Hand-over after the visit to the university chemistry stores

They want a chemical-resistant diaphragm vacuum pump for the lab bench, oil-free, for filtration, rotary evaporation and gel drying. Their present pumps corrode or foul the samples. Plan on 3,000 a year, as two distributors want the same thing.

What it has to do:
- Pull down to 10 mbar absolute, and move at least 15 L/min of free air.
- Run up to eight hours a day in rooms of 5 to 40 °C.
- Take vapours of water, ethanol, acetone, other solvents and acids. Nothing that the vapour touches may corrode or swell.
- Fit a bench space 300 mm long, 150 mm wide and 210 mm high, with switch and hose connections but without hoses.
- Weigh no more than 8 kg, since one person moves it between benches.

What it meets:
- Vacuum hose of 8 mm bore and 14 mm outside, on the inlet and on the exhaust, which goes to a fume hood.
- 220 V, 50 Hz mains, through the lab's usual cords with an IEC C13 connector.

Handling:
- Glassware stands above it, so liquid spilled over the top must not reach the electrics. It is wiped down with 70% ethanol.
- No finger may reach a moving or live part.
- It is switched with a wet glove. The switch must keep splashes out and need no more than 10 N.
- Their own technicians want to change the wearing parts with an ordinary screwdriver.

Our side: we assemble and test in house and have a small machine shop. Around us are suppliers for sheet metal, forgings, castings, plastic and rubber mouldings, extrusions, turned parts, bent wire and tube, printed parts, coatings and catalogue components.

**Design reasoning**

**From room pressure to 10 mbar**

A diaphragm pump stops pulling when the gas left in its chamber at top centre expands to fill the whole stroke. Going from 1,013 to 10 mbar in one stage needs a ratio of about 100. With 14.6 mL swept, only 0.15 mL could stay behind, and a 0.6 mm gap over a 40 mm hub alone holds 0.75 mL. Two stages in series need about 10 each, which allows 1.6 mL. I choose two.

The chamber is 70 mm across, the stiff hub 40 mm and the stroke 6 mm. The effective area is π/12 × (70² + 70 × 40 + 40²) = 2,435 mm², so a turn sweeps 14.6 mL. A four-pole motor at 1,450 rpm makes that 21 L/min, and 15 L/min needs 71% filling. At full vacuum the air pushes each diaphragm with 0.1 MPa × 2,435 mm² = 243 N.

**Two heads on a narrow bench space**

Each head is 87 mm square. Side by side across the bench they take 174 mm, over the 150 mm limit. Opposed on one crank, each reaches 94 mm from the shaft, so they span 188 mm: too wide across the bench. Along it, the motor lies crosswise and takes 154.5 mm with the head. Upright they fit, but one head hangs underneath, out of reach for service. Both in line beyond one end of the motor would put the second crank about 108 mm from the motor's face, a moment of 26 N m, or call for an outboard bearing.

I put one head over each end of a double-shaft motor. Each crank is then 21 mm from the motor's face, for 5.1 N m. The cranks stand 180° apart, so the second chamber opens as the first one discharges.

**A rod without a wrist pin**

A guided piston would add a sliding joint that wears. Instead the diaphragm guides the top of a rigid rod, 56 mm from the bearing's centre to the wetted face. With a 3 mm throw the rod rocks 3.1°, and the hub's rim rises 3.2 mm. The ceiling is 3.6 mm up, which leaves 0.4 mm there, less an estimated 0.1 to 0.25 mm of sag under vacuum, to be tested. A shim under the hub sets this height.

The shaft is 12 mm. A bearing of 20 mm bore would leave 1 mm of eccentric at its thin side; a 6005, with 25 mm, leaves 3.5 mm. The steel eccentric carries its counterweight in one piece and is held by a set screw on the shaft's flat.

**Keeping vapour off the rubber**

A diaphragm clamped by a disc and screw through its middle puts a joint in the vapour. I mould a steel stud into the back of an EPDM diaphragm and bond an unbroken 0.2 mm PTFE film over the front. A polyamide ply under the film carries the air's load.

The web has a roll 1.6 mm high, which stores 0.45 mm of extra length. The hub's travel needs about 0.34 mm, so the film bends and is not stretched.

**Heads in a plastic that creeps**

PVDF could be moulded, but acetone swells it. PTFE stands everything on the list, so head blocks and intermediate plates are milled from PTFE plate. It creeps under load: 0.8 N m on an M4 screw gives about 1,000 N, or 25 MPa under a bare countersunk head. A 3 mm aluminium plate on each head spreads four screws to about 0.5 MPa.

Each valve is an FFKM flap and sealing rim in one, clamped between the two PTFE layers. The barbs and the link between the heads are turned PTFE, sealed by FFKM O-rings in plain bores. The straight 1/4 inch port threads only hold the barbs.

**Housing, cooling air and spills**

A folded sheet box would need rails and screw bosses added. An extruded aluminium tube, 112 × 148 mm, has them in its section. The drive slides in from one end with 1.5 mm a side past the screw ports and 5 mm under the roof. The heads then come down through 88 mm windows.

A 4 mm sponge cord round each head is squeezed to 2.9 mm against the window's edge. Six drain holes empty the floor, and the capacitor stands on a rail. An axial fan at the rear blows through crankcases and motor, and a radial one at the front throws the air out. At an estimated 3 L/s, 90 W warms it by 90 / (3 × 1.2) = 25 K.

A bare joint between cover and housing would let a spill seep in. Each cover's rim therefore stands 1 mm back for a 1.5 mm sponge gasket, squeezed until the screw bosses meet the housing. Liquid that runs down an end would enter the grille, so a moulded ledge above it stands out 12 mm and falls 8.5 mm from its middle to each side. It ends 53 mm out and the widest slots at 47.5 mm, so the liquid leaves over 5 mm beside them, clear of switch and inlet.

**Processes for 3,000 a year**

- The housing is extruded, sawn, milled, tapped and powder coated. That asks for even walls and open screw ports.
- Crankcases and rods are die cast in A380, with draft and 0.5 mm of stock on the machined seats.
- Covers (flame-retardant PC-ABS) and fans (acetal) are injection moulded, with drafted faces.
- Diaphragms, valves, feet and the switch boot are moulded rubber.
- Eccentrics and studs are turned steel. Top plates and support discs are blanked aluminium.

**What is bought**

The main bought parts are the motor with its thermal protector, bearings, circlips, O-rings, sponge cord and gaskets, shims, screws, capacitor, fused C14 inlet and a snap-in rocker switch.

**Order of assembly**

1. Screw both crankcases to the motor with their soles clamped on a surface plate, so that they line up.
2. Press the bearings into the rods, fit the circlips and eccentrics, and slide these on the shaft. Add the fans.
3. Fit the earth stud to the housing, slide the drive in and screw it loosely to the floor. Fit feet and capacitor.
4. Screw the diaphragms into the rods by hand.
5. Stack the heads, join them with the link and lower them together. Add the top plates, tighten crosswise, then tighten the floor screws.
6. Fit the barbs, stick the gaskets to the covers, plug in the switch and inlet, and close the ends.
7. Run in, retighten the head screws, and test.

**Against the brief**

- **10 mbar:** to be tested, and it may miss. Hub gap and ports hold about 1.3 mL; the rest depends on how much roll the web keeps at top centre. I estimate 8.5 to 11 to one a stage, so 14 to 8 mbar. At 8.5 to one, 14.6 / 7.5 = 1.95 mL stays behind, so the ports and the ceiling over the web must shed 0.35 mL; smaller ports may cost flow, and a lower ceiling may rub the film.
- **15 L/min:** to be tested; 21 L/min is swept.
- **Eight hours a day, 5 to 40 °C:** to be tested, for diaphragm life and for the air flow.
- **Vapours:** met by material. Only PTFE and FFKM are wetted.
- **Oil-free:** met. The only grease is sealed in the bearings, behind the diaphragms.
- **3,000 a year:** not shown. Four PTFE parts a pump make 12,000 to mill, and their machine time has to be worked out.
- **Size:** met, at 279 × 132 × 184 mm over ledges and barbs, against 300 × 150 × 210 mm.
- **Mass:** met, at about 7 kg against 8: motor 2.9, housing 1.0, heads 1.2, crankcases 0.7 and the rest about 1.2.
- **Hoses:** met for fit. The barbs' 9.5 mm crests stretch the 8 mm bore by 19%.
- **Mains:** met, with a 220 V, 50 Hz motor and a C14 inlet.
- **Spills:** to be tested. The heads' windows and the covers' joints are sealed, and the ledges lead what runs down the ends past the grilles. The slots are 5 mm high and 5.5 mm deep, so a drop that misses the ledge and falls steeper than arctan (5 / 5.5) = 42° from level lands on a slat. A flatter splash can still pass, and the ledge's reach has to be tested; if liquid gets to the wiring, the slats must overlap.
- **Ethanol wiping:** to be tested on the covers.
- **Fingers:** met for live parts, as the 12 mm test finger cannot pass the 5 mm grille slots. Missed at the fans: ISO 13857 asks for 10 mm behind such slots, and the fans stand 7.7 mm (front) and 8 mm (rear) behind the grille's face. Slots of 4 mm, or fans 2.5 mm further in, must cure it.
- **Switch:** to be tested. I estimate 5.5 N along its swing and 8 N pressed straight in. The boot's thin lip under the bezel also needs checking on first samples.
- **Service:** partly met. Eight cross-head screws free both heads, the diaphragms unscrew by hand and the valves lift out. Refitting the heads at 0.8 N m takes a torque screwdriver, and the bearings need a press. Would the buyer accept that tool, and bearings changed by us?

Two trade-offs and a danger remain. The pump does not start against vacuum: one crank can ask for 243 N × 3 mm = 730 N mm, the motor gives 330 N mm running, and only the turning rotor carries it over the peaks. The apparatus must be vented before a restart: by hand, if the buyer agrees, or else by a vent valve still to be added. The head screws need retightening after running in and at each service; if the buyer refuses that, sprung screws must follow the creep. The space behind the diaphragms is open to the cooling air, so a torn diaphragm is not contained. Solvent vapour could then meet the switch's sparks: a second diaphragm behind each must close that space, vented to the fume hood; room and motor load have to be worked out.

Still to do; the first six hold up release, and the model that follows has neither the vented backs, the smaller dead volume nor the cure for the fans:

1. Draw and try the vented backs.
2. Spill-test the covers.
3. Measure vacuum and flow with less dead volume, and look for rub marks on the film.
4. Narrow the slots or move the fans in.
5. Test life, cooling, wiping and switch.
6. Ask the buyer about service, venting and retightening.
7. Work out the machine time of the milled PTFE parts.

design.py (build123d, millimetres) builds the pieces and their assembly, and ends with product, the parts list, where each made piece names the folder of its shop programs. Its other words: bodies: what moves as one, the first standing still; joins: how the copies of a body hold; joints: a tree, each at 0 in the pose drawn; after: joints that move first; holds_by: the pair that keeps a setting, or hand, or load; stops: copies that meet at the end of a range; loops: pins that close a linkage; springs: their two ends; order: each copy with the way it comes from, and how far; show: about six seconds of the product at work; along: threaded on before the wire is fixed; flexes: a piece that bends as the hinge; limbs: a latch, tab or flap that bends as part of its piece; yearly: how many are made in a year; spec: the ratings, loads, sizes and flows of such a product; turn: leaves its place by turning; harnesses: wires and cables with their ends, holds and runs, cut to length; tolerances: datums, sizes and fits that matter, by piece. Part 1 of 2:

FILE: design.py
"""Two-stage chemical-resistant diaphragm vacuum pump."""
from math import asin, degrees, hypot, pi, radians, sin, sqrt, tan

from build123d import *


# Housing; heights are measured from the shaft's axis
WIDTH, HEIGHT, LENGTH, CORNER, WALL = 112, 148, 224, 5, 3
FOOT_H, FOOT_D, FOOT_WEB, FOOT_Y, BUSH_D, BUSH_L = 6, 18, 3, 88, 6, 2.5  # the screw stops on a bush in the foot's web
BOTTOM = -84
TOP, AXIS = BOTTOM + HEIGHT, FOOT_H - BOTTOM
GROOVES, GROOVE_W, GROOVE_DEPTH, RIB_PITCH, BAND_MID = 12, 5, 1.5, 8, 2
GROOVE_AT = [BAND_MID + (i - (GROOVES - 1) / 2) * RIB_PITCH for i in range(GROOVES)]
BAND_H = (GROOVES - 1) * RIB_PITCH + GROOVE_W
SIDE_WALL = 3.5
SCREW_X, SCREW_UP, SCREW_DOWN = 48.5, 56.5, -67
COVER_SCREWS = [(s * SCREW_X, y) for s in (-1, 1) for y in (SCREW_UP, SCREW_DOWN)]
RAIL_X, RAIL_W, RAIL_H, PORT_BOSS, PORT_LIP = 34, 14, 6, 4, 3
M4_CORE, M4_CLEAR, M5_CLEAR, M5_FREE, COVER_TAPPED = 3.3, 4.5, 5.5, 6, 12
EARTH_AT, CAPACITOR_AT = (-RAIL_X, 103), (30.5, 106)  # on the rails, just inside the rear end
DRAINS = [(x, y) for x in (-45.5, 0, 45.5) for y in (-30, 30)]  # two in each trough of the floor
BADGE_L, BADGE_H, BADGE_T, BADGE_Y, BADGE_Z = 50, 15, 0.3, 70, 27

# Covers
COVER_DEPTH, COVER_BOW, COVER_EDGE, COVER_WALL, COVER_INSET = 15.5, 190, 3.5, 2.5, 0.3
RECESS, GRILLE_D, GRILLE_LOW, GRILLE_HIGH, UPRIGHT_W, UPRIGHT_PITCH = 3, 95, -37, 45, 3, 28
GASKET_T = 1  # as squeezed, from 1.5
LEDGE, LEDGE_T, LEDGE_X, LEDGE_TOP, LEDGE_FALL = 12, 2.5, 53, 58, 8.5  # over the grille; its ends pass just under the screws' counterbores
SHROUD_T, SHROUD_END, SHROUD_LOW, INTAKE_D = 1.2, 0.5, -39, 78  # the rear grille is no wider than its fan's duct
COUNTERBORE_D, COUNTERBORE_EDGE, SCREW_SEAT = 9.5, 0.6, 3.5
PANEL_Y, PANEL_FACE = -63, COVER_DEPTH + 0.2
PANEL_T, CATCH_W = 2, 8  # the wall under the catches of switch and inlet
SWITCH_CUTOUT = (22.2, 19.2)  # snap-in rocker switch, 22 x 19
INLET_CUTOUT = (27.4, 31.2)  # snap-in IEC 60320 C14 inlet with fuse
BEZEL, BEZEL_T, ROCKER, ROCKER_SWING = (24.5, 21), 2, (18, 14.5), 20
BOOT_WALL, BOOT_SKIRT, BOOT_DOME, BOOT_H = 0.7, (28, 24.5), (22.5, 19), 7.8  # the roof lies just clear of the rocker's raised end
BOOT_LIP = 0.8 * BOOT_WALL  # as squeezed under the bezel

# Heads
HEAD, HEAD_R, HEAD_Y, HEAD_SCREW = 87, 5, 66, 34.5
HEAD_SCREWS = [(a * HEAD_SCREW, b * HEAD_SCREW) for a in (-1, 1) for b in (-1, 1)]
WINDOW, WINDOW_R = HEAD + 1, 5
DECK = 56  # 5 under the roof, so that the drive slides in freely and the chamber has a thick ceiling
SEAM, BLOCK_H, PLATE_T, SINK_D = TOP + 9, 18, 3, 9.4  # countersink ISO 15065 for M4
LOWER_H = SEAM - DECK
CORD_D, CORD_AT, CORD_GROOVE_W, CORD_GROOVE = 4, TOP - WALL + 0.4 - DECK, 4.6, 2.4  # a sponge cord shuts each window against spills
PORT_THREAD, PORT_PITCH = 13.4, 25.4 / 18  # 1/4-18 NPSM, a straight thread: an O-ring behind it seals
PORT_TAPPED, PORT_CORE, PORT_DRILLED, PORT_BORE, PORT_DEPTH, DUCT = 14, 12, 15.5, 11, 24.5, 5
LEAD_D, LEAD_ANGLE = 11.9, 30  # the cone that takes an O-ring into the seal bore
VALVE_AT, VALVE_D, VALVE_T, RECESS_D, VALVE_PORT = 16, 20.5, 1, 21, 4
RIM_W, RIM_H, RIM_GROOVE_W, RIM_GROOVE_DEPTH = 1.8, 4, 3, 1  # the valve's rim lies in a groove of each layer, squeezed 25%
FLAP_D, FLAP_NECK, FLAP_SLOT, POCKET_D, LIFT = 8, 3.5, 2, 12, 1.8
BYPASS_L, BYPASS_W, BYPASS_DEPTH = 11.5, RIM_GROOVE_W, 1.5  # a slot in each pocket, which the open flap cannot cover
INLET_VALVE, OUTLET_VALVE, DUCT_DEPTH = (VALVE_AT, 0), (0, VALVE_AT), HEAD / 2 - VALVE_AT + DUCT / 2
PIN_PILOT = 2.8  # drilled ahead of the reamer
PIN_AT, PIN_D, PIN_L, PIN_IN, PIN_ROOM, PIN_TIGHT, PIN_FREE = (-38, -20), 3, 10, 6, 5, 2.98, 3.2
COLLAR_D, COLLAR_L, COLLAR_AF, COLLAR_RING = 16.5, 7, 14, 1.5
BARB_L, BARB_CREST, BARB_ROOT, BARB_TIP = 32, 9.5, 8, 7.5  # for vacuum hose 8 x 14
RIDGES, RIDGE_PITCH, TIP_L = 3, 5, 7
SPIGOT_D, SPIGOT_L, SEAL_AT, SEAL_GROOVE, SEAL_W = 10.9, 23.5, 21, 8.6, 2
THREAD_FROM, THREAD_TO, RELIEF_D = 2, PORT_TAPPED - 2, 11.5  # the barb's thread, behind its collar
LINK_D, LINK_L = 15, 2 * HEAD_Y - HEAD - 1

# Diaphragm
CHAMBER_D, HUB_D, THROW, ROD_L = 70, 40, 3, DECK
HUB_RISE = hypot(THROW, HUB_D / 2 * THROW / ROD_L)  # the hub rocks with the rod: its rim rises highest, 20 degrees from top centre
TOP_GAP = 0.4
DOME, DOME_FLAT, DOME_EDGE = round(HUB_RISE + TOP_GAP, 1), HUB_D / 2 + 1, 3
DIAPHRAGM_D, FILM, WEB, HUB_T, BEAD_W, BEAD_H = 80, 0.2, 1.2, 7, 3, 3
FABRIC_D, FABRIC_T = DIAPHRAGM_D - 2, 0.3  # the ply that carries the air's load, clamped with the rim
ROLL = 1.6  # slack moulded into the web, toward the vacuum; the stroke takes most of it up, and does not stretch the facing
SEAT_DEPTH, SEAT_ROUND = FILM + WEB - 0.2, 3  # the web is pinched on a seat that rounds off under it
GLAND_IN, GLAND_OUT, GLAND_DEPTH = 36.5, 41, FILM + 0.8 * BEAD_H
ANCHOR_D, ANCHOR_T, ANCHOR_UNDER, ANCHOR_HOLES, ANCHOR_HOLE, ANCHOR_PCD = 34, 2, 3.5, 6, 5, 23
STUD_D, STUD_L, SHOULDER_D, SUPPORT_D, SUPPORT_BORE, SUPPORT_T, SHIM_T = 6, 12, 12, 37, 6.4, 2, 0.5

# Drive
SHAFT_D, SHAFT_FLAT, SHAFT_END = 12, 5.5, 115
MOTOR_D, MOTOR_END, REGISTER_D, MOTOR_PCD, VENT_R, VENT = 90, 45, 40, 62, 30, (24, 11)
MOTOR_SCREWS = [(a * MOTOR_PCD / sqrt(8), b * MOTOR_PCD / sqrt(8)) for a in (-1, 1) for b in (-1, 1)]
CASE_R, CASE_WALL, CASE_BACK, CASE_PAD, DECK_T, GUSSET = 44, 5, 4, 1, 7.5, 20
CRANK = HEAD_Y - MOTOR_END
CASE_L, OVERHANG, CORE_FLOOR = CRANK + HEAD / 2, HEAD / 2 - CRANK, DECK - 14.5
LEG_X, LEG_T, LEG_L, SOLE, SOLE_T, SOLE_W, SOLE_HOLE = 22, 4.5, 22, BOTTOM + RAIL_H, 7, 20, 12
STOCK = 0.5  # left on cast faces that are machined
BEARING_ID, BEARING_OD, BEARING_W, BEARING_RING = 25, 47, 12, 32  # 6005, sealed and greased for life
CLIP_D, CLIP_T, CLIP_GROOVE_W, EYE_BACK = 49.5, 1.75, 1.85, 11.7  # circlip DIN 472 47, which keeps the warm eye on its bearing
EYE_D, EYE_BORE, LIP_D, LIP_T, BOSS_D, BOSS_L, ROD_WEB = 56, 46.98, 42, 2, 12, 11, 5
ROD_TOP = ROD_L - HUB_T - SUPPORT_T - SHIM_T
JOURNAL_D, STEP_D, STEP_L, WEIGHT_D, WEIGHT_T, WEIGHT_CUT = 25.01, 30, 3, 50, 12, 10.5
WEIGHT_AT = BEARING_W / 2 + STEP_L

# Fans: the rear one blows in, through the motor and along its shell; the front one stands out of its crankcase and throws the air at the grille
FAN_D, FAN_FACE, FAN_T, FAN_RIM = 72, SHAFT_END + 2, 2, 4
BLADES, BLADE_T, BLADE_H, BLADE_ROOT, FAN_HUB_D, FAN_HUB_L, FAN_SEAT, FAN_GRIP = 9, 1.5, 14, 14, 17, 12, 8, 0.1
VANES, VANE_T, VANE_H, VANE_ROOT, VANE_TIP, REAR_FAN_D, CUP_D, CUP_H = 7, 1.8, 8, 9, 22, INTAKE_D - 4, 30, 11

UP, DOWN = (Align.CENTER, Align.CENTER, Align.MIN), (Align.CENTER, Align.CENTER, Align.MAX)


def turned(points):
    """A solid of revolution about Z from (radius, z) corners."""
    with BuildPart() as body:
        with BuildSketch(Plane.XZ):
            Polygon(*points, align=None)
        revolve()
    return body.part


def drilled(d, depth):
    """What a twist drill takes away, down from z = 0."""
    return turned([(0, 0), (d / 2, 0), (d / 2, -depth), (0, -depth - 0.3 * d)])


def housing_section():
    with BuildSketch() as section:
        with Locations((0, BOTTOM + HEIGHT / 2)):
            RectangleRounded(WIDTH, HEIGHT, CORNER)
            RectangleRounded(WIDTH - 2 * SIDE_WALL, HEIGHT - 2 * WALL, CORNER - WALL, mode=Mode.SUBTRACT)
        with Locations([(s * WIDTH / 2, y) for s in (-1, 1) for y in GROOVE_AT]):
            Polygon((0, -GROOVE_W / 2), (GROOVE_DEPTH, 0.6 - GROOVE_W / 2), (GROOVE_DEPTH, GROOVE_W / 2 - 0.6), (0, GROOVE_W / 2),
                    (-GROOVE_DEPTH, GROOVE_W / 2 - 0.6), (-GROOVE_DEPTH, 0.6 - GROOVE_W / 2), align=None, mode=Mode.SUBTRACT)
        with Locations([(s * RAIL_X, BOTTOM + RAIL_H / 2) for s in (-1, 1)]):
            Rectangle(RAIL_W, RAIL_H)
        with Locations([(s * SCREW_X, SCREW_UP + 2.5) for s in (-1, 1)]):
            Rectangle(2 * PORT_BOSS, 5)
        with Locations([Location((x, y), 0 if x > 0 else 180) for x, y in COVER_SCREWS]):  # screw ports, slit toward the inside
            Circle(PORT_BOSS)
            Rectangle(5, 2 * PORT_BOSS, align=(Align.MIN, Align.CENTER))
            Circle(M4_CORE / 2, mode=Mode.SUBTRACT)
            Rectangle(5, 1.6, align=(Align.MAX, Align.CENTER), mode=Mode.SUBTRACT)
            with Locations((-PORT_LIP, 0)):  # cut back, to let the drive pass
                Rectangle(2, 2 * (TOP - WALL - SCREW_UP), align=(Align.MAX, Align.CENTER), mode=Mode.SUBTRACT)
    return section.sketch


FLOOR_HOLES = {"drive": [(a * RAIL_X, b * (MOTOR_END + SOLE_HOLE)) for a in (-1, 1) for b in (-1, 1)],
               "feet": [(a * RAIL_X, b * FOOT_Y) for a in (-1, 1) for b in (-1, 1)]}


def make_housing():
    with BuildPart() as housing:
        extrude(housing_section(), LENGTH / 2, both=True)
        for end in (Plane.XY.offset(LENGTH / 2), Plane.XY.offset(-LENGTH / 2).reverse()):
            with Locations([Plane((x, y, end.origin.Z), z_dir=end.z_dir) for x, y in COVER_SCREWS]):
                Hole(2, COVER_TAPPED)
    with BuildPart() as machined:
        add(housing.part.rotate(Axis.X, 90))
        with BuildSketch(Plane.XY.offset(TOP)):
            with Locations((0, -HEAD_Y), (0, HEAD_Y)):
                RectangleRounded(WINDOW, WINDOW, WINDOW_R)
        extrude(amount=-WALL - 1, mode=Mode.SUBTRACT)
        with BuildSketch(Plane.XY.offset(BOTTOM)):
            with Locations(FLOOR_HOLES["drive"]):
                Circle(M5_FREE / 2)
            with Locations(FLOOR_HOLES["feet"]):
                Circle(2)
            with Locations(EARTH_AT, CAPACITOR_AT, *DRAINS):
                Circle(M4_CLEAR / 2)
        extrude(amount=RAIL_H, mode=Mode.SUBTRACT)
    return machined.part


def bowed(points, angle=50):
    """A section of (depth under the cover's face, height) swept along the bow."""
    centre = COVER_DEPTH - COVER_BOW
    with BuildPart() as body:
        with BuildSketch(Plane.ZY):
            Polygon(*[(COVER_DEPTH - d, y) for d, y in points], align=None)
        revolve(axis=Axis((0, 0, centre), (0, 1, 0)), revolution_arc=angle)
    return body.part.rotate(Axis((0, 0, centre), (0, 1, 0)), -angle / 2)


def shroud(grille):
    """The collar behind the grille, flat at the bottom, that leads the air."""
    with BuildPart() as collar:
        for wall, taper, mode in ((SHROUD_T, -1, Mode.ADD), (0, 1, Mode.SUBTRACT)):
            with BuildSketch(Plane.XY.offset(SHROUD_END)):
                Circle(grille / 2 + wall)
                with Locations((0, SHROUD_LOW - wall)):
                    Rectangle(WIDTH, HEIGHT, align=(Align.CENTER, Align.MIN), mode=Mode.INTERSECT)
            extrude(amount=COVER_DEPTH, taper=taper, mode=mode)
    return collar.part


def cover_room(cutout, grille):
    """The hollow of a cover, which reaches a little into each slat, less its screw bosses and shroud."""
    inset, band, back, blend = COVER_INSET + COVER_WALL, BAND_H / 2 + COVER_WALL, RECESS + COVER_WALL, 1.5
    top, low = TOP - inset + 0.1, BOTTOM + inset - 0.1
    slats = [(back - d, y - RIB_PITCH / 2 + dy) for y in GROOVE_AT[:0:-1] for d, dy in ((0, 1.2), (0.6, 0), (0, -1.2))]
    with BuildPart() as room:
        with BuildSketch():
            with Locations((0, BOTTOM + HEIGHT / 2)):
                RectangleRounded(WIDTH - 2 * inset, HEIGHT - 2 * inset, CORNER - inset + 1)
        extrude(amount=COVER_DEPTH, taper=2)
        add(bowed([(20, top), (COVER_WALL + blend, top), (COVER_WALL, top - blend),
                   (COVER_WALL, BAND_MID + band + 0.5), (back, BAND_MID + band - 1.5), *slats, (back, BAND_MID - band + 1.5), (COVER_WALL, BAND_MID - band - 0.5),
                   (COVER_WALL, low + blend), (COVER_WALL + blend, low), (20, low)]), mode=Mode.INTERSECT)
        with Locations(COVER_SCREWS):
            Cone(COUNTERBORE_D / 2 + 1.5, COUNTERBORE_D / 2 + 2, COVER_DEPTH, align=UP, mode=Mode.SUBTRACT)
        add(shroud(grille), mode=Mode.SUBTRACT)
        with BuildSketch(Plane.XY.offset(PANEL_FACE - PANEL_T)):
            with Locations((0, PANEL_Y)):
                RectangleRounded(CATCH_W + 3, cutout[1] + 2.4, 1)
        extrude(amount=-5, taper=-3)
    return room.part


def grille_gaps(grille):
    """Grooves across the face, which go right through inside the round grille, between its three uprights."""
    half, deep, lean = GROOVE_W / 2, RECESS + COVER_WALL + 1, tan(radians(2))
    with BuildPart() as solid:
        add(bowed([(RECESS, -HEIGHT), (RECESS, HEIGHT), (20, HEIGHT), (20, -HEIGHT)]))
        with BuildPart(mode=Mode.SUBTRACT):
            Cone(grille / 2 - COVER_DEPTH * lean, grille / 2, COVER_DEPTH, align=UP)
            with BuildSketch(Plane.XZ):
                with GridLocations(UPRIGHT_PITCH, 0, 3, 1):
                    Trapezoid(UPRIGHT_W + 2 * (COVER_DEPTH - RECESS) * lean, COVER_DEPTH, 88, align=(Align.CENTER, Align.MIN))
            extrude(amount=HEIGHT, both=True, mode=Mode.SUBTRACT)
            with BuildSketch(Plane.YZ):
                Polygon((GRILLE_LOW, 0), (GRILLE_HIGH, 0), (GRILLE_HIGH + COVER_DEPTH * lean, COVER_DEPTH), (GRILLE_LOW, COVER_DEPTH), align=None)
            extrude(amount=WIDTH, both=True, mode=Mode.INTERSECT)
    side = [(-0.2, half + 0.7), (0.5, half), (deep, half - (deep - 0.5) * lean)]
    with BuildPart() as gaps:
        with Locations([(0, y) for y in GROOVE_AT]):
            add(bowed(side + [(d, -y) for d, y in reversed(side)], 40))
        add(solid.part, mode=Mode.SUBTRACT)
    return gaps.part


def ledge():
    """A low gable over the grille, which sheds spills to both sides of it."""
    end = LEDGE_TOP - LEDGE_FALL
    with BuildPart() as body:
        with BuildSketch(Plane.XY.offset(SCREW_SEAT)):
            Polygon((-LEDGE_X, end - LEDGE_T), (0, LEDGE_TOP - LEDGE_T), (LEDGE_X, end - LEDGE_T),
                    (LEDGE_X, end), (0, LEDGE_TOP), (-LEDGE_X, end), align=None)
        extrude(amount=COVER_DEPTH + LEDGE, taper=1)
        add(bowed([(-LEDGE, -HEIGHT), (-LEDGE, HEIGHT), (20, HEIGHT), (20, -HEIGHT)]), mode=Mode.INTERSECT)
    return body.part


def make_cover_gasket():
    """As squeezed between a cover's rim and the housing."""
    inset = COVER_INSET + COVER_WALL
    with BuildPart() as gasket:
        with BuildSketch():
            with Locations((0, BOTTOM + HEIGHT / 2)):
                RectangleRounded(WIDTH - 2 * COVER_INSET, HEIGHT - 2 * COVER_INSET, CORNER)
                RectangleRounded(WIDTH - 2 * inset, HEIGHT - 2 * inset, CORNER - inset + 1, mode=Mode.SUBTRACT)
        extrude(amount=GASKET_T)
    return gasket.part


def cover_outside(cutout, grille):
    with BuildPart() as shell:
        with BuildSketch():
            with Locations((0, BOTTOM + HEIGHT / 2)):
                RectangleRounded(WIDTH - 2 * COVER_INSET, HEIGHT - 2 * COVER_INSET, CORNER)
        extrude(amount=COVER_DEPTH + 1, taper=2)
        add(bowed([(0, -HEIGHT), (0, HEIGHT), (20, HEIGHT), (20, -HEIGHT)]), mode=Mode.INTERSECT)
        fillet(shell.faces().sort_by(Axis.Z)[-1].edges(), COVER_EDGE)
        with Locations([(x, y, SCREW_SEAT) for x, y in COVER_SCREWS]):
            Cone(COUNTERBORE_D / 2 - 0.2, COUNTERBORE_D / 2 + 0.2, COVER_DEPTH - SCREW_SEAT, align=UP, mode=Mode.SUBTRACT)
        fillet(shell.edges(Select.NEW), COUNTERBORE_EDGE)
        with Locations([(x, y, SCREW_SEAT) for x, y in COVER_SCREWS]):
            Hole(2.4, SCREW_SEAT)
        add(grille_gaps(grille), mode=Mode.SUBTRACT)
        add(ledge())
        with BuildSketch(Plane.XY.offset(PANEL_FACE)):  # a flat seat for the bezel
            with Locations((0, PANEL_Y)):
                RectangleRounded(cutout[0] + 5, cutout[1] + 4.5, 2.5)
        extrude(amount=-2)
        with Locations((0, PANEL_Y, PANEL_FACE)):
            Box(*cutout, 6, align=DOWN, mode=Mode.SUBTRACT)
        seat = COVER_INSET + COVER_WALL + 0.2
        with BuildPart(mode=Mode.SUBTRACT):  # the rim stands back for its gasket, the screw bosses do not
            Box(2 * WIDTH, 2 * HEIGHT, GASKET_T, align=UP)
            with BuildSketch():
                with Locations((0, BOTTOM + HEIGHT / 2)):
                    RectangleRounded(WIDTH - 2 * seat, HEIGHT - 2 * seat, CORNER - seat + 1)
            extrude(amount=GASKET_T + 1, taper=-2, mode=Mode.SUBTRACT)
    return shell.part


def make_front_cover():
    return cover_outside(SWITCH_CUTOUT, GRILLE_D) - cover_room(SWITCH_CUTOUT, GRILLE_D)


def make_rear_cover():
    return cover_outside(INLET_CUTOUT, INTAKE_D) - cover_room(INLET_CUTOUT, INTAKE_D)


def boot_room():
    """The hollow of the boot, with the opening in its lip."""
    with BuildPart() as room:
        with BuildSketch():
            Rectangle(*SWITCH_CUTOUT)
        extrude(amount=BOOT_WALL)
        with BuildSketch(Plane.XY.offset(BOOT_WALL)):
            RectangleRounded(BEZEL[0] + 0.6, BEZEL[1] + 0.6, 1)
        extrude(amount=BEZEL_T + 0.2)
        with BuildSketch(Plane.XY.offset(BOOT_WALL)):
            RectangleRounded(BOOT_DOME[0] - 2 * BOOT_WALL, BOOT_DOME[1] - 2 * BOOT_WALL, 3 - BOOT_WALL)
        extrude(amount=BOOT_H - 2 * BOOT_WALL, taper=3)
        fillet(room.faces().sort_by(Axis.Z)[-1].edges(), 0.8)
    return room.part


def make_switch_boot():
    with BuildPart() as boot:
        with BuildSketch():
            RectangleRounded(*BOOT_SKIRT, 3)
        extrude(amount=BEZEL_T + 2 * BOOT_WALL + 0.2, taper=3)
        fillet(boot.faces().sort_by(Axis.Z)[-1].edges(), 0.8)
        with BuildSketch(Plane.XY.offset(BOOT_WALL)):
            RectangleRounded(*BOOT_DOME, 3)
        extrude(amount=BOOT_H - BOOT_WALL, taper=3)
        fillet(boot.faces().sort_by(Axis.Z)[-1].edges(), 0.8 + BOOT_WALL)
        add(boot_room(), mode=Mode.SUBTRACT)
    return boot.part


def make_badge():
    with BuildPart() as badge:
        with BuildSketch():
            RectangleRounded(BADGE_L, BADGE_H, 1)
        extrude(amount=BADGE_T)
    return badge.part


def make_foot():
    return turned([(BUSH_D / 2, 0), (FOOT_D / 2, 0), (FOOT_D / 2 - 1, 0.5 - FOOT_H), (FOOT_D / 2 - 1.6, -FOOT_H),
                   (4.8, -FOOT_H), (4.5, -FOOT_WEB), (BUSH_D / 2, -FOOT_WEB)])


def head_layer(height):
    with BuildPart() as layer:
        with BuildSketch():
            RectangleRounded(HEAD, HEAD, HEAD_R)
            with Locations(HEAD_SCREWS):
                Circle(M4_CLEAR / 2, mode=Mode.SUBTRACT)
        extrude(amount=height)
    return layer.part


def make_top_plate():
    with BuildPart() as plate:
        add(head_layer(PLATE_T))
        with Locations([(x, y, PLATE_T) for x, y in HEAD_SCREWS]):
            CounterSinkHole(M4_CLEAR / 2, SINK_D / 2, counter_sink_angle=90)
    return plate.part


def lift_pocket():
    """The room that a flap opens into, down from z = 0."""
    with BuildPart() as pocket:
        Cylinder(POCKET_D / 2, LIFT, align=DOWN)
        with BuildSketch():
            SlotOverall(BYPASS_L, BYPASS_W)
        extrude(amount=-LIFT - BYPASS_DEPTH)
    return pocket.part


def rim_groove():
    return ring(RECESS_D, RECESS_D - 2 * RIM_GROOVE_W, RIM_GROOVE_DEPTH)


def make_head_block():
    """Inlet port toward +x, outlet port toward +y; the second head is the same, turned a quarter."""
    with BuildPart() as block:
        add(head_layer(BLOCK_H))
        for way in ((1, 0, 0), (0, 1, 0)):
            with Locations(Plane(Vector(way) * HEAD / 2 + (0, 0, BLOCK_H / 2), z_dir=way)):
                CounterBoreHole(PORT_BORE / 2, PORT_THREAD / 2, PORT_TAPPED, PORT_DEPTH)
                add(drilled(PORT_CORE, PORT_DRILLED), mode=Mode.SUBTRACT)
                add(drilled(DUCT, DUCT_DEPTH), mode=Mode.SUBTRACT)
                with Locations((0, 0, -PORT_DRILLED)):
                    Cone(LEAD_D / 2 - 1, LEAD_D / 2, 1 / tan(radians(LEAD_ANGLE)), align=DOWN, mode=Mode.SUBTRACT)
        with Locations(INLET_VALVE, OUTLET_VALVE):
            add(drilled(DUCT, BLOCK_H / 2), rotation=(180, 0, 0), mode=Mode.SUBTRACT)
            add(rim_groove(), mode=Mode.SUBTRACT)
        with Locations(OUTLET_VALVE):
            add(lift_pocket(), rotation=(180, 0, 0), mode=Mode.SUBTRACT)
        with Locations(PIN_AT):
            add(drilled(PIN_FREE, PIN_ROOM), rotation=(180, 0, 0), mode=Mode.SUBTRACT)
    return block.part


def ceiling():
    """The chamber's slope as (radius, z): two arcs that follow the web at the top of its stroke."""
    span = CHAMBER_D / 2 - DOME_FLAT
    radii = (span ** 2 + DOME ** 2) / (2 * DOME)
    turn = degrees(asin(span / radii))
    with BuildLine():
        crown = JernArc((DOME_FLAT, DOME), (1, 0), radii - DOME_EDGE, -turn)
        edge = JernArc(crown @ 1, crown % 1, DOME_EDGE, turn)
    return crown, edge


def make_intermediate_plate():
    with BuildPart() as plate:
        add(head_layer(LOWER_H))
        with BuildSketch(Plane.XZ):
            with BuildLine():
                add(ceiling())
                Polyline((CHAMBER_D / 2, 0), (0, 0), (0, DOME), (DOME_FLAT, DOME))
            make_face()
        revolve(mode=Mode.SUBTRACT)
        with BuildSketch(Plane.XY.offset(CORD_AT)):
            Rectangle(WINDOW, WINDOW)
            RectangleRounded(HEAD - 2 * CORD_GROOVE, HEAD - 2 * CORD_GROOVE, HEAD_R - CORD_GROOVE, mode=Mode.SUBTRACT)
        extrude(amount=CORD_GROOVE_W / 2, both=True, mode=Mode.SUBTRACT)
        with Locations([(*at, LOWER_H) for at in (INLET_VALVE, OUTLET_VALVE)]):
            CounterBoreHole(VALVE_PORT / 2, RECESS_D / 2, VALVE_T)
            with Locations((0, 0, -VALVE_T - RIM_GROOVE_DEPTH)):
                add(rim_groove(), mode=Mode.SUBTRACT)
        with Locations((*INLET_VALVE, LOWER_H - VALVE_T)):
            add(lift_pocket(), mode=Mode.SUBTRACT)
        with Locations((*PIN_AT, LOWER_H)):
            add(drilled(PIN_PILOT, PIN_IN + 0.5), mode=Mode.SUBTRACT)
            Hole(PIN_TIGHT / 2, PIN_IN)
    return plate.part


def make_valve():  # flap and sealing rim in one, the same for inlet and outlet and either way up
    with BuildPart() as valve:
        with BuildSketch(Plane.XZ):
            with Locations((VALVE_D / 2 - RIM_W / 2, 0)):
                SlotOverall(RIM_H, RIM_W, rotation=90)
        revolve()
        Cylinder(VALVE_D / 2, VALVE_T)
        with BuildSketch():
            Circle(FLAP_D / 2 + FLAP_SLOT)
            Circle(FLAP_D / 2, mode=Mode.SUBTRACT)
            Rectangle(VALVE_D, FLAP_NECK, align=(Align.MAX, Align.CENTER), mode=Mode.SUBTRACT)
        extrude(amount=VALVE_T, both=True, mode=Mode.SUBTRACT)
    return valve.part


def spigot():
    """The end of barb or link that seals in a port's bore, as (radius, depth in the port)."""
    r, a, b = SPIGOT_D / 2, SEAL_AT - SEAL_W / 2, SEAL_AT + SEAL_W / 2
    return [(r, a), (SEAL_GROOVE / 2, a), (SEAL_GROOVE / 2, b), (r, b), (r, SPIGOT_L - 0.5), (r - 0.5, SPIGOT_L)]


def barb_ridges():
    """The hose end, from the collar to the tip."""
    crest, root = BARB_CREST / 2, BARB_ROOT / 2
    points = [(crest, COLLAR_L)]
    for i in reversed(range(RIDGES)):
        z = BARB_L - TIP_L - i * RIDGE_PITCH
        points += [(crest, z - 3), (root, z), (crest, z + 0.75)]
    return points + [(crest, BARB_L - 4), (BARB_TIP / 2, BARB_L)]


def make_hose_barb():
    r, major = SPIGOT_D / 2, PORT_THREAD / 2
    thread = [(RELIEF_D / 2, 0), (RELIEF_D / 2, THREAD_FROM), (major, THREAD_FROM), (major, THREAD_TO - (major - r)), (r, THREAD_TO)]
    with BuildPart() as barb:
        add(turned([(DUCT / 2, BARB_L), (DUCT / 2, -SPIGOT_L), *[(r, -z) for r, z in reversed(thread + spigot())],
                    (COLLAR_D / 2, 0), (COLLAR_D / 2, COLLAR_L - 0.5), (COLLAR_D / 2 - 0.5, COLLAR_L), *barb_ridges()]))
        with Locations([(0, s * (COLLAR_AF / 2 + 2), COLLAR_RING) for s in (-1, 1)]):
            Box(COLLAR_D, 4, COLLAR_L, align=UP, mode=Mode.SUBTRACT)
    return barb.part


def make_link_tube():
    end = [(LINK_D / 2, LINK_L / 2), (SPIGOT_D / 2, LINK_L / 2), *[(r, LINK_L / 2 + z) for r, z in spigot()], (DUCT / 2, LINK_L / 2 + SPIGOT_L)]
    return turned(end + [(r, -z) for r, z in reversed(end)])


def web_section(top, bottom, outside=DIAPHRAGM_D):
    """A layer of the diaphragm between two depths under its wetted face; three arcs make the roll."""
    quarter = (CHAMBER_D - HUB_D) / 8
    radius = quarter ** 2 / ROLL + ROLL / 4
    turn = degrees(asin(quarter / radius))
    with BuildSketch() as section:
        with BuildLine():
            Polyline((HUB_D / 2, -top), (0, -top), (0, -bottom), (HUB_D / 2, -bottom))
            for depth in (top, bottom):
                arc = JernArc((HUB_D / 2, -depth), (1, 0), radius + depth, turn)
                arc = JernArc(arc @ 1, arc % 1, radius - depth, -2 * turn)
                JernArc(arc @ 1, arc % 1, radius + depth, turn)
            Polyline((CHAMBER_D / 2, -top), (outside / 2, -top), (outside / 2, -bottom), (CHAMBER_D / 2, -bottom))
        make_face()
    return section.sketch


def make_diaphragm_facing():  # cut flat and etched on its back; the diaphragm's hot mould forms and bonds it
    with BuildPart() as facing:
        revolve(Plane.XZ * web_section(0, FILM))
    return facing.part


def make_diaphragm_fabric():  # open polyamide weave; the rubber strikes through it and bonds the facing
    with BuildPart() as fabric:
        revolve(Plane.XZ * web_section(FILM, FILM + FABRIC_T, FABRIC_D))
    return fabric.part


def make_diaphragm_stud():
    top, under, tip = -ANCHOR_UNDER, -ANCHOR_UNDER - ANCHOR_T, -HUB_T - STUD_L
    with BuildPart() as stud:
        add(turned([(0, top), (ANCHOR_D / 2, top), (ANCHOR_D / 2, under), (SHOULDER_D / 2, under), (SHOULDER_D / 2, -HUB_T),
                    (STUD_D / 2, -HUB_T), (STUD_D / 2, tip + 0.7), (STUD_D / 2 - 0.7, tip), (0, tip)]))
        with PolarLocations(ANCHOR_PCD / 2, ANCHOR_HOLES):
            Hole(ANCHOR_HOLE / 2)
    return stud.part


def diaphragm_outside():
    neck = HUB_D / 2 - 1
    with BuildPart() as body:
        with BuildSketch(Plane.XZ) as section:
            add(web_section(FILM, FILM + WEB))
            with Locations((DIAPHRAGM_D / 2 - BEAD_W / 2, BEAD_W / 2 - FILM - BEAD_H)):  # the sealing bead
                Circle(BEAD_W / 2)
                Rectangle(BEAD_W, BEAD_H - BEAD_W / 2, align=(Align.CENTER, Align.MIN))
            Polygon((0, -HUB_T), (SUPPORT_D / 2, -HUB_T), (neck, -WEB), (0, -WEB), align=None)
            fillet(section.vertices().sort_by_distance((neck, -FILM - WEB, 0))[0], 1)
        revolve()
    return body.part


def make_diaphragm():
    with BuildPart() as diaphragm:
        add(diaphragm_outside())
        add([make_diaphragm_stud(), make_diaphragm_fabric()], mode=Mode.SUBTRACT)
    return diaphragm.part


def ring(outside, bore, height):
    with BuildPart() as body:
        Cylinder(outside / 2, height, align=UP)
        Hole(bore / 2)
    return body.part


def make_support_disc():
    return ring(SUPPORT_D, SUPPORT_BORE, SUPPORT_T)


def vents():
    with BuildSketch() as slots:
        with PolarLocations(VENT_R, 4):
            SlotOverall(*VENT, rotation=90)
    return slots.sketch


def deck_slide():
    """What the die's slide keeps free: all above the deck, and the diaphragm's room."""
    with BuildPart() as slide:
        with Locations(Plane((0, DECK + STOCK, CRANK), x_dir=(1, 0, 0), z_dir=(0, 1, 0))):
            Box(200, 200, 40, align=UP)
            Cone(CHAMBER_D / 2 - SEAT_ROUND - 0.6, CHAMBER_D / 2 - SEAT_ROUND, DECK + STOCK - CORE_FLOOR, align=DOWN)
    return slide.part


def crankcase_casting():
    """Z runs outward along the shaft from the motor's face, Y up."""
    parting, inner = Plane.XY.offset(CASE_PAD), CASE_R - CASE_WALL
    with BuildPart() as case:
        with BuildSketch(parting):
            Circle(CASE_R)
            Rectangle(2 * CASE_R, DECK + 2, align=(Align.CENTER, Align.MIN))
        extrude(amount=CASE_L - CASE_PAD, taper=1)
        with BuildSketch(parting) as leg:
            low, top = SOLE - STOCK - 0.2, SOLE + SOLE_T + 0.4
            Polygon((LEG_X, -25), (LEG_X, low), (LEG_X + SOLE_W, low), (LEG_X + SOLE_W, top), (LEG_X + LEG_T, top), (LEG_X + LEG_T, -25), align=None)
            fillet(leg.vertices().group_by(Axis.Y)[1], 1.5)
            mirror(about=Plane.YZ)
        extrude(amount=LEG_L - CASE_PAD, dir=(0, 0, 1), taper=1)
        with BuildPart(mode=Mode.SUBTRACT) as room:
            with BuildSketch(Plane.XY.offset(CASE_L)) as mouth:
                Circle(inner)
                Rectangle(2 * inner, DECK - DECK_T, align=(Align.CENTER, Align.MIN))
                fillet(mouth.vertices().group_by(Axis.Y)[-1], 3)
            extrude(amount=CASE_L - CASE_BACK, dir=(0, 0, -1), taper=1)
            fillet(room.faces().sort_by(Axis.Z)[0].edges(), 1.5)
        with BuildSketch(parting) as overhang:  # the deck reaches over the motor, on two ribs
            with Locations((0, DECK - GUSSET)):
                Rectangle(2 * CASE_R, GUSSET + 2, align=(Align.CENTER, Align.MIN))
                Rectangle(2 * inner, GUSSET - DECK_T - 0.4, align=(Align.CENTER, Align.MIN), mode=Mode.SUBTRACT)
            fillet(overhang.vertices().group_by(Axis.Y)[1], 1.5)
        extrude(amount=OVERHANG + CASE_PAD, dir=(0, 0, -1), taper=1)
        with Locations((0, 0, -STOCK)):
            Cone(inner - 1.2, inner - 1, CASE_PAD + STOCK, align=UP)
            Cone(REGISTER_D / 2 - STOCK - 0.3, REGISTER_D / 2 - STOCK, CASE_BACK + STOCK, align=UP, mode=Mode.SUBTRACT)
        extrude(Plane.XY.offset(CASE_BACK) * vents(), CASE_BACK + STOCK, dir=(0, 0, -1), taper=3, mode=Mode.SUBTRACT)
        add(deck_slide(), mode=Mode.SUBTRACT)
    return case.part


def diaphragm_seat():
    """What is cut out of the deck: the bead's groove, and the web's seat with its round lip.."""
    bore, low = CHAMBER_D / 2 - SEAT_ROUND, -SEAT_DEPTH - SEAT_ROUND
    with BuildPart() as seat:
        with BuildSketch(Plane.XZ):
            with BuildLine():
                Polyline((bore, low), (0, low), (0, 0), (GLAND_OUT, 0), (GLAND_OUT, -GLAND_DEPTH), (GLAND_IN, -GLAND_DEPTH),
                         (GLAND_IN, -SEAT_DEPTH), (CHAMBER_D / 2, -SEAT_DEPTH))
                JernArc((CHAMBER_D / 2, -SEAT_DEPTH), (-1, 0), SEAT_ROUND, 90)
            make_face()
        revolve()
    return seat.part


def make_crankcase():
    deck = Plane((0, DECK, CRANK), x_dir=(1, 0, 0), z_dir=(0, 1, 0))
    with BuildPart() as case:
        add(crankcase_casting())
        Cylinder(CASE_R - 3, 1, align=DOWN, mode=Mode.SUBTRACT)
        Hole(REGISTER_D / 2, CASE_BACK + 1)
        with Locations(MOTOR_SCREWS):
            Hole(M5_CLEAR / 2, CASE_BACK + 1)
        with Locations(deck):
            Box(120, 120, 1, align=UP, mode=Mode.SUBTRACT)
            add(diaphragm_seat(), mode=Mode.SUBTRACT)
            with Locations(HEAD_SCREWS):
                Hole(2, DECK_T + 2)
        with Locations(Plane((0, SOLE, SOLE_HOLE), x_dir=(1, 0, 0), z_dir=(0, -1, 0))):
            Box(120, 60, 2, align=UP, mode=Mode.SUBTRACT)
            with Locations((-RAIL_X, 0), (RAIL_X, 0)):
                Hole(2.5, SOLE_T + 1)
    return case.part


def rod_slide():
    """What the die's slide keeps free: all above the boss, and the lead of its hole."""
    with BuildPart() as slide:
        with Locations(Plane((0, ROD_TOP + STOCK, 0), z_dir=(0, 1, 0))):
            Box(20, 20, 40, align=UP)
            Cone(1.7, 2.2, 12, align=DOWN)
    return slide.part


def rod_casting():
    """The eye's axis is Z, the stud's Y."""
    half, out, bore, foot = BEARING_W / 2, EYE_D / 2, EYE_BORE / 2 - STOCK, ROD_TOP - BOSS_L
    with BuildPart() as rod:
        with BuildSketch():
            Polygon((-21, 16), (21, 16), (BOSS_D / 2 - 1, ROD_TOP - 1), (1 - BOSS_D / 2, ROD_TOP - 1), align=None)
        extrude(amount=ROD_WEB / 2, both=True, taper=3)
        with Locations(Plane((0, foot - 2, 0), z_dir=(0, 1, 0))):
            Cylinder(BOSS_D / 2, BOSS_L + 4, align=UP)
        add(turned([(0, -EYE_BACK), (out - 0.3, -EYE_BACK), (out, 0), (out - 0.3, half + LIP_T), (0, half + LIP_T)]))
        with BuildSketch():  # a window under the boss
            with Locations((0, foot)):
                RectangleRounded(BOSS_D + 2, foot - out - 1.5, 1.5, align=(Align.CENTER, Align.MAX))
        extrude(amount=BOSS_D / 2 + 0.5, both=True, taper=-3, mode=Mode.SUBTRACT)
        add(turned([(0, -EYE_BACK), (bore + 0.3, -EYE_BACK), (bore - 0.2, half - STOCK), (LIP_D / 2 + 0.1, half - STOCK),
                    (LIP_D / 2, half + LIP_T), (0, half + LIP_T)]), mode=Mode.SUBTRACT)
        add(rod_slide(), mode=Mode.SUBTRACT)
    return rod.part


def make_connecting_rod():
    with BuildPart() as rod:
        add(rod_casting())
        with Locations((0, 0, BEARING_W / 2)):
            Cylinder(EYE_BORE / 2, BEARING_W / 2 + EYE_BACK, align=DOWN, mode=Mode.SUBTRACT)
        with Locations((0, 0, -BEARING_W / 2)):
            Cylinder(CLIP_D / 2, CLIP_GROOVE_W, align=DOWN, mode=Mode.SUBTRACT)
        with Locations(Plane((0, ROD_TOP, 0), z_dir=(0, 1, 0))):
            Box(20, 20, 2, align=UP, mode=Mode.SUBTRACT)
            Hole(STUD_D / 2, BOSS_L + 1)
    return rod.part


def make_eccentric():
    """With its counterweight. The set screw stands square to the throw, so that like flats give opposed cranks.."""
    half, end = BEARING_W / 2, WEIGHT_AT + WEIGHT_T
    with BuildPart() as eccentric:
        with Locations((THROW, 0)):
            add(turned([(0, -half), (JOURNAL_D / 2 - 0.5, -half), (JOURNAL_D / 2, 0.5 - half), (JOURNAL_D / 2, half), (STEP_D / 2, half),
                        (STEP_D / 2, WEIGHT_AT), (WEIGHT_D / 2, WEIGHT_AT), (WEIGHT_D / 2, end), (0, end)]))
        with Locations((WEIGHT_CUT, 0, WEIGHT_AT - 0.5)):
            Box(WEIGHT_D, WEIGHT_D, WEIGHT_D, align=(Align.MIN, Align.CENTER, Align.MIN), mode=Mode.SUBTRACT)
        Hole(SHAFT_D / 2)
        with Locations(Plane((0, 0, WEIGHT_AT + WEIGHT_T / 2), z_dir=(0, 1, 0))):
            Cylinder(3, WEIGHT_D, align=UP, mode=Mode.SUBTRACT)
    return eccentric.part


def fan_hub():
    """Under the face of either fan."""
    with BuildPart() as hub:
        with Locations((0, 0, -FAN_T)):
            Cone(FAN_HUB_D / 2 - 0.1, FAN_HUB_D / 2, FAN_HUB_L - FAN_T, align=DOWN)
        with BuildSketch(Plane.XY.offset(-FAN_T)):
            Circle(SHAFT_D / 2 - FAN_GRIP)
            with Locations((0, SHAFT_FLAT)):
                Rectangle(SHAFT_D, 2, align=(Align.CENTER, Align.MIN), mode=Mode.SUBTRACT)
        extrude(amount=-FAN_SEAT, mode=Mode.SUBTRACT)
        with Locations((0, 0, -FAN_HUB_L)):
            Cone(SHAFT_D / 2 + 0.5, SHAFT_D / 2 + 0.1, FAN_HUB_L - FAN_T - FAN_SEAT, align=UP, mode=Mode.SUBTRACT)
    return hub.part


def fan_dish(under):
    """The front fan's rounded face, or what lies so far under it."""
    with BuildPart() as dish:
        with BuildSketch(Plane.XY.offset(-FAN_RIM)):
            Circle(FAN_D / 2 - under)
        extrude(amount=FAN_RIM - under, taper=2)
        fillet(dish.faces().sort_by(Axis.Z)[-1].edges(), FAN_RIM - 0.5 - under)
    return dish.part


def make_fan():
    """A plain dish in front, with radial blades behind it."""
    with BuildPart() as fan:
        add(fan_dish(0))
        add(fan_dish(FAN_T), mode=Mode.SUBTRACT)
        with BuildSketch(Plane.XY.offset(-FAN_T)):
            with PolarLocations(BLADE_ROOT, BLADES):
                Rectangle(FAN_D / 2 - BLADE_ROOT - 1, BLADE_T, align=(Align.MIN, Align.CENTER))
        extrude(amount=BLADE_H, dir=(0, 0, -1), taper=0.7)
        add(fan_hub())
    return fan.part


def vane(section):
    """A twisted vane along X; section(width) gives its corners across, as (y, z), at the root and just past the tip."""
    with BuildPart() as body:
        for x, width in ((CUP_D / 2 - FAN_T, VANE_ROOT), (REAR_FAN_D / 2 + 2, VANE_TIP)):
            with BuildSketch(Plane.YZ.offset(x)):
                Polygon(*section(width), align=None)
        loft(ruled=True)
    return body.part


def under_vane(width):
    """The section under a vane, up to half its thickness, which the mould's core fills; it falls away with draft."""
    low, middle, edge = -CUP_H - 1, VANE_T / 2 - CUP_H, width / 2 + 0.5
    return [(-edge - 0.2, low), (edge + 0.6, low), (edge, middle + VANE_H), (width / 2, middle + VANE_H), (-width / 2, middle), (-edge, middle)]


def make_rear_fan():
    """An axial fan on a cup, which blows toward -Z as it turns about +Z.."""
    low, high = -CUP_H, VANE_H - CUP_H
    with BuildPart() as fan:
        with PolarLocations(0, VANES):  # under each vane, a pad turns the cup's draft toward the core
            add(vane(under_vane))
        Cone(CUP_D / 2 + 0.3, CUP_D / 2 + 0.6, CUP_H, align=DOWN, mode=Mode.INTERSECT)
        with PolarLocations(0, VANES):
            add(vane(lambda w: [(-w / 2, low), (w / 2, high), (w / 2, high + VANE_T), (-w / 2, low + VANE_T)]))
        Cylinder(REAR_FAN_D / 2, CUP_H, align=DOWN, mode=Mode.INTERSECT)
        Cone(CUP_D / 2, CUP_D / 2 - 0.3, CUP_H, align=DOWN)
        with Locations((0, 0, -FAN_T)):
            Cone(CUP_D / 2 - 1.6, CUP_D / 2 - FAN_T + 0.1, CUP_H - FAN_T, align=DOWN, mode=Mode.SUBTRACT)
        add(fan_hub())
    return fan.part


# Bought parts, by their outsides, and the switch with its works

LEADS_AT = -25  # where the leads leave the motor, along its axis


def make_motor():
    with BuildPart() as motor:
        Cylinder(MOTOR_D / 2, 2 * MOTOR_END)
        chamfer(motor.edges().filter_by(GeomType.CIRCLE), 4)
        Cylinder(REGISTER_D / 2 - 0.015, 2 * MOTOR_END + 6)
        Hole(7.6)
        extrude(vents(), MOTOR_END, both=True, mode=Mode.SUBTRACT)
        with Locations([(x, y, s * MOTOR_END) for x, y in MOTOR_SCREWS for s in (-1, 1)]):
            Hole(2.5, 13)
    return motor.part


def make_motor_shaft():
    with BuildPart() as shaft:
        Cylinder(SHAFT_D / 2 - 0.01, 2 * SHAFT_END)
        chamfer(shaft.edges().filter_by(GeomType.CIRCLE), 0.5)
        Cylinder(7.5, 2 * HEAD_Y - BEARING_W)
        for s in (-1, 1):
            with Locations((0, SHAFT_FLAT + 1, s * SHAFT_END)):
                Box(SHAFT_D, 2, 2 * (SHAFT_END - HEAD_Y - WEIGHT_AT), mode=Mode.SUBTRACT)
    return shaft.part


def make_circlip():
    with BuildPart() as clip:
        with BuildSketch():
            Circle(CLIP_D / 2)
            with Locations((0, 1)):
                Circle(CLIP_D / 2 - 3.4, mode=Mode.SUBTRACT)
            Rectangle(10, CLIP_D, align=(Align.CENTER, Align.MIN), mode=Mode.SUBTRACT)
            with PolarLocations(CLIP_D / 2 - 4.4, 2, 69, 42, endpoint=True):
                Circle(2.9)
                Circle(1.25, mode=Mode.SUBTRACT)
        extrude(amount=-CLIP_T)
    return clip.part


def make_window_seal():
    side, corner = HEAD - 2 * CORD_GROOVE + CORD_D, HEAD_R - CORD_GROOVE + CORD_D / 2
    with BuildSketch() as centre:
        RectangleRounded(side, side, corner)
    path = centre.wire()
    with BuildPart() as cord:
        with BuildSketch(Plane(path @ 0, z_dir=path % 0)):
            Circle(CORD_D / 2)
        sweep(path=path)
    return cord.part


HUB_RING_AT, HUB_RING_W, HUB_RING_T = 9, 6, 0.6


def make_hub_ring():  # sprung open on the fan's hub, so that the plastic keeps its grip on the shaft
    with BuildPart() as clip:
        bore = FAN_HUB_D - 0.2
        add(ring(bore + 2 * HUB_RING_T, bore, HUB_RING_W))
        Box(2, FAN_HUB_D, HUB_RING_W, align=(Align.CENTER, Align.MIN, Align.MIN), mode=Mode.SUBTRACT)
    return clip.part


def pan_screw(d, length, head, high):
    with BuildPart() as screw:
        Cylinder(head / 2, high, align=UP)
        fillet(screw.edges().sort_by(Axis.Z)[-1], 0.55 * high)
        Cylinder(d / 2, length, align=DOWN)
        with Locations((0, 0, high)):
            add(cross_recess(1.1 * d), mode=Mode.SUBTRACT)
    return screw.part


def cross_recess(size):
    with BuildPart() as recess:
        Box(size, 1, size / 2, align=DOWN)
        Box(1, size, size / 2, align=DOWN)
        Cone(0.7, size / 2, size / 2, align=DOWN, mode=Mode.INTERSECT)
    return recess.part


HEAD_SCREW_L = 45


def make_head_screw():
    """ISO 7046 M4."""
    with BuildPart() as screw:
        add(turned([(0, 0), (4.2, 0), (4.2, 4.2 - SINK_D / 2), (2, 2 - SINK_D / 2), (2, -HEAD_SCREW_L), (0, -HEAD_SCREW_L)]))
        add(cross_recess(4.6), mode=Mode.SUBTRACT)
    return screw.part

def make_foot_screw():
    """ISO 7380 M4x8."""
    with BuildPart() as screw:
        add(turned([(0, 2.2), (1.6, 2.2), (3.4, 0.9), (3.8, 0.3), (3.8, 0), (2, 0), (2, -8), (0, -8)]))
        with BuildSketch(Plane.XY.offset(2.2)):
            RegularPolygon(1.25, 6, major_radius=False)
        extrude(amount=-1.4, mode=Mode.SUBTRACT)
    return screw.part


def make_set_screw():
    with BuildPart() as screw:
        Cylinder(3, 16, align=DOWN)
        with BuildSketch():
            RegularPolygon(1.5, 6, major_radius=False)
        extrude(amount=-3.5, mode=Mode.SUBTRACT)
    return screw.part


NUT_H, WASHER_T, RING_T = 3.2, 0.8, 0.8


def make_nut(nylon=0):
    with BuildPart() as nut:
        with BuildSketch():
            RegularPolygon(3.5, 6, major_radius=False)
        extrude(amount=NUT_H)
        Cylinder(3.3, NUT_H + nylon, align=UP)
        Hole(2)
    return nut.part


def snap_body(cutout, depth, grip):
    """The part of a snap-in unit that lies behind its bezel, with a catch above and below."""
    w, h = cutout[0] - 0.2, cutout[1] - 0.2
    with BuildPart() as body:
        Box(w, h, depth, align=DOWN)
        with BuildSketch(Plane.YZ):
            Polygon((-h / 2 - 0.6, -grip), (-h / 2, -grip - 5), (h / 2, -grip - 5), (h / 2 + 0.6, -grip), align=None)
        extrude(amount=CATCH_W / 2, both=True)
    return body.part


SWITCH_DEPTH, INLET_DEPTH, TAB_L, TAB = 16, 20, 8, (0.8, 4.8)
POLES, TAB_Y = (-5.5, 5.5), 4.5
SWITCH_TABS = [(x, y) for y in (-TAB_Y, TAB_Y) for x in POLES]
INLET_TABS = [(-7, 3), (7, 3), (0, 7)]
ROCKER_EDGE, ROCKER_DISH, ROCKER_UNDER, PRESS_Y, PRESS_Z = 4.5, 0.8, 1, 6, 4.3  # from the pivot
PIVOT, TRUNNION_D, TRUNNION_SPAN, SWITCH_PLAY = 0.5, 1.6, ROCKER[0] + 2, 0.05

# In each pole of the switch, a sprung plunger in the rocker sits in the fork of a contact blade and throws it over centre
SWITCH_FLOOR, FULCRUM, FULCRUM_R, FULCRUM_W, CHEEK_H, POST_D = -14.5, -11.5, 0.4, 4.5, 2, 2
CONTACT_L, CONTACT_H, CONTACT_T, CONTACT_UNDER, FORK_W, FORK_H, FORK_AT = 11, 1.5, 1, 0.5, 4.4, 5.1, 4
STEM_D, STEM_BORE, PLUNGER_D, PLUNGER_L, NECK_D, NECK_L = 5, 3.1, 3, 3.5, 1.6, 2
SPRING_D, SPRING_WIRE, SPRING_RATE, SPRING_FREE, SPRING_FITTED = 2.8, 0.32, 1, 9, 5.5
CONTACT_TILT = degrees(asin((PIVOT - FULCRUM) / FORK_AT * sin(radians(ROCKER_SWING / 2)))) - ROCKER_SWING / 2
NOSE = FORK_AT * sin(radians(CONTACT_TILT)) / sin(radians(ROCKER_SWING / 2))  # from the pivot to the centre of the plunger's nose, at rest
PLUNGER_BACK, PLUNGER_STROKE = PLUNGER_L + NECK_L - NOSE, NOSE + FORK_AT - (PIVOT - FULCRUM)


def blade_seat():
    """The load terminal's slotted fulcrum, between the supply's contact at -Y and the post that the open blade rests on."""
    depth = FULCRUM - SWITCH_FLOOR
    with BuildPart() as seat:
        with Locations((0, -TAB_Y), (0, TAB_Y)):
            Cylinder(POST_D / 2, depth, align=DOWN)
        for tilt in (-CONTACT_TILT, CONTACT_TILT):
            split(bisect_by=Plane.XY.rotated((tilt, 0, 0)).offset(-CONTACT_UNDER), keep=Keep.BOTTOM)
        with Locations((0, 0, CHEEK_H)):
            Box(FULCRUM_W, 2 * FULCRUM_R, CHEEK_H + depth, align=DOWN)
        Box(CONTACT_T + 2 * SWITCH_PLAY, 2 * FULCRUM_R, CHEEK_H, align=UP, mode=Mode.SUBTRACT)
        Cylinder(FULCRUM_R, CONTACT_T + 2 * SWITCH_PLAY, rotation=(0, 90, 0))
    return seat.part


def make_switch():
    with BuildPart() as switch:
        Box(*BEZEL, BEZEL_T, align=UP)
        fillet(switch.edges().filter_by(Axis.Z), 0.8)
        add(snap_body(SWITCH_CUTOUT, SWITCH_DEPTH, PANEL_T + BOOT_LIP))
        with Locations((0, 0, SWITCH_FLOOR)):
            Box(ROCKER[0] + 0.4, ROCKER[1] + 1.5, BEZEL_T - SWITCH_FLOOR, align=UP, mode=Mode.SUBTRACT)
        with Locations([(x, 0, FULCRUM) for x in POLES]):
            add(blade_seat())
        with Locations((0, 0, PIVOT)):
            Cylinder((TRUNNION_D + SWITCH_PLAY) / 2, TRUNNION_SPAN + 2 * SWITCH_PLAY, rotation=(0, 90, 0), mode=Mode.SUBTRACT)
        with Locations([(x, y, -SWITCH_DEPTH) for x, y in SWITCH_TABS]):
            Box(*TAB, TAB_L, align=DOWN)
    return switch.part


def make_rocker():
    half = ROCKER[1] / 2
    with BuildPart() as rocker:
        with BuildSketch(Plane.YZ):
            with BuildLine():
                Polyline((-half + 0.6, ROCKER_EDGE), (-half, -ROCKER_UNDER), (half, -ROCKER_UNDER), (half - 0.6, ROCKER_EDGE))
                ThreePointArc((half - 0.6, ROCKER_EDGE), (0, ROCKER_EDGE - ROCKER_DISH), (-half + 0.6, ROCKER_EDGE))
            make_face()
        extrude(amount=ROCKER[0] / 2, both=True)
        Cylinder(TRUNNION_D / 2, TRUNNION_SPAN, rotation=(0, 90, 0))
        with Locations([(x, 0) for x in POLES]):
            Cylinder(STEM_D / 2, NOSE - NECK_L, align=DOWN)
            with Locations((0, 0, PLUNGER_BACK + SPRING_FITTED)):
                Cylinder(STEM_BORE / 2, SPRING_FITTED + PLUNGER_L, align=DOWN, mode=Mode.SUBTRACT)
    return rocker.part


def make_switch_plunger():
    with BuildPart() as plunger:
        Cylinder(PLUNGER_D / 2, PLUNGER_L, align=DOWN)
        with Locations((0, 0, -PLUNGER_L - NECK_L)):
            Cylinder(NECK_D / 2, NECK_L, align=UP)
            Sphere(PLUNGER_D / 2)
    return plunger.part


def make_contact_blade():  # one notch rocks on the fulcrum, the other takes the plunger's nose
    with BuildPart() as blade:
        with BuildSketch(Plane.YZ):
            with Locations((0, -CONTACT_UNDER)):
                Rectangle(CONTACT_L, CONTACT_H, align=(Align.CENTER, Align.MIN))
                Rectangle(FORK_W, FORK_H, align=(Align.CENTER, Align.MIN))
            with Locations(Location((0, FULCRUM_R * sqrt(2)), -135)):
                Rectangle(CONTACT_L, CONTACT_L, align=Align.MIN, mode=Mode.SUBTRACT)
            with Locations((0, FORK_AT + SWITCH_PLAY / 2)):
                Circle((PLUNGER_D + SWITCH_PLAY) / 2, mode=Mode.SUBTRACT)
        extrude(amount=CONTACT_T / 2, both=True)
    return blade.part
